**Background**
We sell components for robot grippers, and contract makers produce them for us. Customers need a flat vacuum suction cup for pick-and-place robots that handle glass, sheet, food packs and mouldings still warm from the tool. It is a wear part, changed on site. We expect to sell 50,000 a year.

**Goals**
- Lift 1 kg by a horizontal face at -0.6 bar, with a safety factor of 4. Supplies may reach -0.8 bar.
- Take up 1.5 mm of error in the work's height, then hold the work steady while the robot moves.
- Grip and let go within 0.3 s each.
- Last one million picks.

**Constraints**
- It mounts with our hollow M6 x 1 pad screw: head 12 mm across and 3 mm thick, shoulder 7 mm, air passage 3 mm. An 18 mm washer lies between cup and holder. Fitters use a hand key without a torque setting.
- The spring holder pushes with 8 to 15 N.
- No metal may touch the work, even at -0.8 bar.
- Cups sit at 35 mm pitch: stay inside a 34 mm circle, also when pressed flat.
- At most 13 mm from washer to work before contact, and at most 4 g without screw and washer.
- Surroundings down to -20 °C; brief contact with work at 150 °C.
- Food contact to FDA 21 CFR 177.2600.
- Price ex works at most €0.90; tooling at most €10,000.

The maker is a medium-sized rubber and plastics firm with injection, transfer and compression presses, extrusion, die cutting, ovens and a toolroom. Compounders, metal turners, platers and test laboratories supply it.

## Design

**How large the lip must be**

A 1 kg load weighs 9.8 N, and the factor of 4 makes that 39.2 N. At -0.6 bar, or 0.06 N/mm², this needs 654 mm², a circle of 28.9 mm. I choose a 30 mm lip: 707 mm² x 0.06 = 42.4 N. A 25 mm lip would give only 29.5 N. At 35 mm the lip would break the 34 mm limit.

At -0.8 bar the same lip gives 56.5 N. That is the worst pull on the rubber and on the clamp.

**One skirt or a bellows**

A bellows takes up more height error, but the work then hangs on soft folds and sways. It doesn't fit either. The screw seat and a short skirt already use 11 mm of the 13 mm allowed. The 2 mm left would have to hold two more walls and the gap between them.

A single conical skirt with a firm stop inside it does both jobs. The lip stands 2 mm below a flat land, which covers the 1.5 mm of height error. Vacuum then draws the skirt flat and the work rests on the land.

The land is 18 mm across, so the skirt has 6 mm of radius in which to bend and its underside slopes at 18.4 degrees. A 22 mm land would steady the work better, but would leave only 4 mm of skirt at 26.6 degrees, which is stiffer to flatten.

**A skirt that gives way at the rim first**

The rim is 0.5 mm thick. The upper side rises at 25 degrees against 18.4 below, so the wall thickens inward. The thin rim follows the work, and the thicker root springs the skirt back when air returns. A flare of 7 mm radius carries the skirt into the boss without a crease where bending would gather.

Pressed flat, the sloping 6.3 mm of skirt lies outward from the land's 9 mm radius. The lip then measures about 30.6 mm.

**Keeping the air way open**

A plain land would seal against the work and cut the skirt off from the port. Only the recess mouth, 13.1 mm across, would then be sure to pull: 135 mm² x 0.06 = 8.1 N, less than the weight of 1 kg. Release air would be shut out as well.

Four radial grooves cross the land, each 2 mm wide and 0.5 mm deep. Less their rounded corners, they open 3.85 mm² together.

They can't stop at the land's edge. Under the holder's push the skirt's root also lies on the work, by estimate out to about 24 mm across, and that ring would close them. Each groove therefore runs on as a ramp and meets the sealing cone at 25 mm across. This leaves an unbroken sealing band about 2.5 mm wide.

The ramp costs wall. The skirt over it is 0.8 mm thick measured vertically, and about 0.7 mm square to the surface. A 2 mm blend at the start of the ramp and 0.3 mm floor corners guard against tearing there.

**Seating the screw clear of the work**

The recess is 12.5 mm across, which gives the 12 mm head 0.25 mm all round. It is 4 mm deep from the land, so the 3 mm head lies 1 mm behind it. The land will compress under vacuum, and that millimetre is the reserve.

Above the head is a 5 mm web. Screw and washer squeeze it to make the air seal. With an M6 x 1 thread, one turn after contact squeezes it by 1 mm, or 20%. A fitter can count that without a torque key. A thinner web would make each part of a turn count for more.

The bore is 6 mm, so the 7 mm shoulder stretches it by 17% and it grips. A 0.6 mm lead-in opens the bore to 7.2 mm on the head side. It still admits the shoulder if the moulding comes out 0.2 mm small.

Land, recess and web add up: 2 + 4 + 5 = 11 mm.

The boss is 17 mm across, under the 18 mm washer. Its 2 mm edge radius leaves a flat 13 mm across, just wider than the screw head, so the washer backs the web over the head's whole width. The wall round the recess carries the pull up to the web. Its narrowest ring lies beside the top of the recess, about 17.7 mm outside and 12.3 mm inside, or 127 mm². At 56.5 N it carries 0.44 MPa, well below the 6 MPa or more that a moulded silicone bears in a single cold pull. Heat and repeated pulls are left to the life test.

**Why silicone, and why no metal inside**

Nitrile rubber wears better and costs less, but work at 150 °C is beyond its usual range. Polyurethane takes even less heat. Solid silicone serves from about -40 to 180 °C in short contact and comes in food grades. I take 50 Shore A, unpigmented, which leaves no colour on the work and one ingredient fewer to approve.

A bonded steel plate would stiffen the clamp. To fit inside the boss it could be 15 mm across. At 1.6 mm thick with a hole for the 7 mm shoulder it weighs 1.7 g and displaces about 0.3 g of rubber. The cup would reach about 3.8 g, with little left under the limit, and each shot would need plates primed and loaded by hand. The cup stays one piece of rubber at about 2.4 g (2.0 cm³ at 1.2 g/cm³).

**A mould that keeps flash off the seal**

Liquid silicone injection has a shorter cycle, but its metering unit and cold-runner tool don't suit a €10,000 tooling limit. At 50,000 a year compression moulding keeps up. With 25 cavities, for example, that is 2,000 shots, and at 8 minutes each about 270 press hours.

The mould has two plates and no slides. They part at the top of the rim, 0.5 mm above the sealing edge, so flash can't stand on the edge. The upper plate forms the upper side of the skirt, the flare and the boss. The core forms the cone, land, recess, bore and grooves, and its pin shuts off at the top face, which leaves that edge of the bore sharp. Everything narrows upward or runs straight, and the soft rubber strips off the straight walls without draft. The steel is cut about 2.5% oversize for shrinkage. After moulding, the flash is torn off and the cups are post-cured in an oven.

**Fitting and changing it**

The cup needs no assembly and no bought parts. There are no cables. Air goes from the skirt through the grooves, the recess and the hollow screw to the holder.

1. Check lip, grooves and bore for flash.
2. Push the screw through from the suction side until its head seats.
3. Lay the washer on the boss.
4. Turn the screw into the holder, one turn past contact.

A worn cup comes off in the reverse order, and screw and washer are used again.

**Check against the brief**

- **1 kg at factor 4:** not shown yet. The 42.4 N is 4.3 times the weight only if the seal holds right at the lip, and the factor needs it to hold at 28.9 mm. If it held only from the groove ends, at 25 mm, the factor would be 3.0. A pull test must settle this; if it falls short, the lip must grow within the 34 mm circle.
- **Height error of 1.5 mm:** met, 2 mm.
- **Steady work:** the land gives a firm stop; to be tested on the robot.
- **Grip and release in 0.3 s:** to be tested.
- **One million picks:** to be tested. The 0.7 mm wall over the grooves is the place to watch.
- **Screw, washer and hand key:** the diameters fit. The shoulder's length isn't given; we must ask for it, as it has to let the web close to 4 mm. The air seal at the clamp is to be tested. It depends on the fitter counting the turn, and only friction stops the cup from turning.
- **Holder push of 8 to 15 N:** to be tested, with the grooves staying open.
- **No metal on the work:** 1 mm clear when unloaded. An estimated 0.5 mm is left at -0.8 bar; to be tested. The film of a food pack can also bulge into the recess and reach the head. Its bulge over the 13.1 mm mouth must be worked out before release; if it exceeds the gap, the recess needs more depth or a rubber guard.
- **34 mm circle:** met, 30.6 mm pressed flat.
- **13 mm height:** met, 11 mm.
- **4 g:** met, about 2.4 g.
- **-20 °C and 150 °C contact:** within the material's usual range; life at heat to be tested.
- **Food contact:** to be tested on the post-cured compound.
- **Price and tooling:** not costed. The single material, the two-plate mould and the lack of an insert serve them, but cup and mould must still be costed against €0.90 and €10,000 before release.

Some limits come with these choices. On a vertical face, with a factor of 8, the cup carries only 5.3 N. Porous work that holds just -0.4 bar cuts the horizontal load to 7.1 N. Silicone can leave a film that spoils later painting, so such work needs another rubber.

design.py (build123d, millimetres) builds the pieces and their assembly, and ends with product, the parts list, where each made piece names the folder of its shop programs. Its other words: bodies: what moves as one, the first standing still; order: each copy with the way it comes from, and how far; show: about six seconds of the product at work; part_of: the larger machine; limbs: a latch, tab or flap that bends as part of its piece; carries: the load of its use; yearly: how many are made in a year; spec: the ratings, loads, sizes and flows of such a product; tools: tool points with their payload.

FILE: design.py
"""Flat vacuum pad for a pick-and-place robot: one moulding in translucent silicone, 50 Shore A."""
import math

from build123d import *


# Outside
LIP_D = 30
HEIGHT = 11
RIM_T = 0.5
SKIRT_SLOPE = 25  # upper side, from the lip plane
FLARE_R = 7  # blends the skirt into the boss
BOSS_D = 17
BOSS_EDGE_R = 2

# Suction side: the work draws the skirt flat and comes to rest on the land
LIP_TRAVEL = 2
LAND_D = 18

# Air grooves: they carry vacuum and release air across the land, and on across the skirt's root,
# which lies on the work out to a radius of 12 when the holder pushes. Outside them the sealing band is unbroken.
GROOVES = 4
GROOVE_W = 2
GROOVE_DEPTH = 0.5  # all across the land
GROOVE_LEVEL_R = 9.5
GROOVE_END_R = 12.5  # here it runs out into the sealing cone; the skirt over it keeps a wall of 0.8
GROOVE_BLEND_R = 2  # from the level floor into the run-out
GROOVE_CORNER_R = 0.3  # against tearing where the skirt bends

# Seat for the hollow M6 x 1 pad screw, head 12 x 3 and shoulder 7, which clamps the boss against a washer.
# The shoulder stretches the bore by 17%; one turn after contact squeezes the 5 mm web by 20%.
BORE_D = 6
SCREW_HEAD_D = 12  # the screw is sold apart
SCREW_SHOULDER_D = 7
HEAD_PLAY = 0.5  # on the diameter
RECESS_DEPTH = 4  # from the land: the head lies 1 above it, and stays 0.5 off the work at -0.8 bar
RECESS_CORNER_R = 0.5
LEAD_IN = 0.3  # at the mouth of the recess
BORE_LEAD_IN = (SCREW_SHOULDER_D - BORE_D) / 2 + 0.1  # takes the shoulder at the moulding's smallest

# Rating
VACUUM_BAR = 0.6
SAFETY = 4  # lifting by a horizontal face
PAYLOAD_KG = 1
AIR_WAY_D = 3  # through the pad screw

# Flexure: the skirt bends where the flare has thinned out
BEND_R = 10.5
BEND_Z = 2.2
SECTOR_R = 11  # the skirt is thin from here outward
SECTOR_W = 5.2
SECTOR_LAP = 0.02

LIP_R, BOSS_R, LAND_R, BORE_R = LIP_D / 2, BOSS_D / 2, LAND_D / 2, BORE_D / 2
RECESS_R = (SCREW_HEAD_D + HEAD_PLAY) / 2
SEAT_Z = LIP_TRAVEL + RECESS_DEPTH
GROOVE_Z = LIP_TRAVEL + GROOVE_DEPTH
SKIRT_ROOT_Z = RIM_T + (LIP_R - BOSS_R) * math.tan(math.radians(SKIRT_SLOPE))
UNDER_SLOPE = LIP_TRAVEL / (LIP_R - LAND_R)
GROOVE_END_Z = (LIP_R - GROOVE_END_R) * UNDER_SLOPE
RUN_OUT_SLOPE = (GROOVE_Z - GROOVE_END_Z) / (GROOVE_END_R - GROOVE_LEVEL_R)
BEND_ARM = math.hypot(LIP_R - BEND_R, BEND_Z)
BEND_ANGLE = round(math.degrees(math.asin(BEND_Z / BEND_ARM) - math.asin((BEND_Z - LIP_TRAVEL) / BEND_ARM)))  # lifts the lip by LIP_TRAVEL
HOLDING_N = round(VACUUM_BAR / 10 * math.pi * LIP_R**2, 1)  # 42.4
WORKING_N = round(HOLDING_N / SAFETY, 1)  # 10.6


def corner(sketch, r, z):
    """The corner of a half section at that radius and height."""
    return sketch.vertices().sort_by_distance((r, z, 0))[0]


def outer_section():
    """Half section of the skin: rim, skirt, flare and boss."""
    with BuildSketch() as section:
        Polygon((0, 0), (LIP_R, 0), (LIP_R, RIM_T), (BOSS_R, SKIRT_ROOT_Z), (BOSS_R, HEIGHT), (0, HEIGHT), align=None)
        fillet(corner(section, BOSS_R, SKIRT_ROOT_Z), FLARE_R)
        fillet(corner(section, BOSS_R, HEIGHT), BOSS_EDGE_R)
    return Plane.XZ * section.sketch


def seat_section():
    """Half section of the screw's seat: head recess and bore, each with its lead-in."""
    with BuildSketch() as section:
        Polygon((0, LIP_TRAVEL), (RECESS_R + LEAD_IN, LIP_TRAVEL), (RECESS_R, LIP_TRAVEL + LEAD_IN), (RECESS_R, SEAT_Z),
                (BORE_R, SEAT_Z), (BORE_R, HEIGHT), (0, HEIGHT), align=None)
        fillet(corner(section, RECESS_R, SEAT_Z), RECESS_CORNER_R)
        chamfer(corner(section, BORE_R, SEAT_Z), BORE_LEAD_IN)
    return Plane.XZ * section.sketch


def air_groove():
    """The room of one air groove, from the axis along +x: level floor, run-out and rounded corners."""
    with BuildSketch() as section:
        Polygon((0, 0), (GROOVE_LEVEL_R + GROOVE_Z / RUN_OUT_SLOPE, 0), (GROOVE_LEVEL_R, GROOVE_Z), (0, GROOVE_Z), align=None)
        fillet(corner(section, GROOVE_LEVEL_R, GROOVE_Z), GROOVE_BLEND_R)
    with BuildPart() as groove:
        extrude(Plane.XZ * section.sketch, amount=GROOVE_W / 2, both=True)
        floor_edges = groove.edges().filter_by(Plane.XZ).filter_by(Axis.Z, reverse=True).filter_by(lambda edge: edge.center().Z > GROOVE_END_Z)
        fillet(floor_edges, GROOVE_CORNER_R)
    return groove.part


def make_cup():
    skin, seat, groove = outer_section(), seat_section(), air_groove()
    with BuildPart() as cup:
        revolve(skin, Axis.Z)
        # Suction chamber: sealing cone and land
        Cone(LIP_R, LAND_R, LIP_TRAVEL, align=(Align.CENTER, Align.CENTER, Align.MIN), mode=Mode.SUBTRACT)
        # Head recess and bore
        revolve(seat, Axis.Z, mode=Mode.SUBTRACT)
        # Air grooves, from the recess through the land into the skirt
        with PolarLocations(0, GROOVES):
            add(groove, mode=Mode.SUBTRACT)
    return cup.part


def skirt_sectors():
    """The skirt as sectors that bend about tangents of its root circle: three strips and a corner in each quarter."""
    out, half = LIP_R + 1, SECTOR_W / 2
    quarter = [((math.sqrt(SECTOR_R**2 - y**2), y - half - SECTOR_LAP), (out, y + half + SECTOR_LAP)) for y in (-SECTOR_W, 0, SECTOR_W)]
    quarter.append(((3 * half, 3 * half), (out, out)))
    boxes = [[round(Vector(p).rotate(Axis.Z, turn), 2) for p in box] for turn in (0, 90, 180, 270) for box in quarter]
    for k, (a, b) in enumerate(boxes):
        way = Vector(1, 0).rotate(Axis.Z, (k - 1) * 360 / len(boxes))
        yield {"name": f"skirt {k + 1}", "of": "Cup-1", "range": [0, BEND_ANGLE],
               "box": [[min(a.X, b.X), min(a.Y, b.Y), -1], [max(a.X, b.X), max(a.Y, b.Y), SEAT_Z]],
               "at": [BEND_R * way.X, BEND_R * way.Y, BEND_Z], "axis": [way.Y, -way.X, 0]}


if __name__ == "__main__":
    cup = make_cup()
    assembly = Compound(children=[
        Location((0, 0, 0)) * cup,  # Cup-1
    ])

skirt = list(skirt_sectors())
product = {
    "name": "Silicone vacuum suction cup, 30 mm, flat",
    "yearly": 50000,
    "part_of": "vacuum gripper of a pick-and-place robot",
    "pieces": {"Cup": {"folder": "cup", "material": "silicone", "finish": "#f6eee4 translucent silicone"}},
    "bodies": {"cup": ["Cup-1"]},
    "limbs": skirt,
    "show": [{"move": {sector["name"]: angle for sector in skirt}, "seconds": 1.5} for angle in (BEND_ANGLE, BEND_ANGLE, 0, 0)],
    "order": [{"put": ["Cup-1"]}],
    "tools": [{"on": "Cup-1", "at": [0, 0, 0], "payload_kg": PAYLOAD_KG}],
    # In use the cup hangs from its screw, and the work pulls all round the lip
    "carries": [{"on": ["Cup-1"], "newtons": WORKING_N}],
    "spec": {
        "size": [LIP_D, LIP_D, HEIGHT],
        "grams": 2.4,
        "loads": [{"on": "Cup-1", "newtons": HOLDING_N, "way": [0, 0, -1]}],
        # In use the work shuts the lip, and the air leaves through the hollow screw in the bore
        "flows": [{"of": "air", "bar": -VACUUM_BAR, "in": [0, 0, RIM_T], "out": [0, 0, HEIGHT - RIM_T], "bore": AIR_WAY_D}],
    },
}
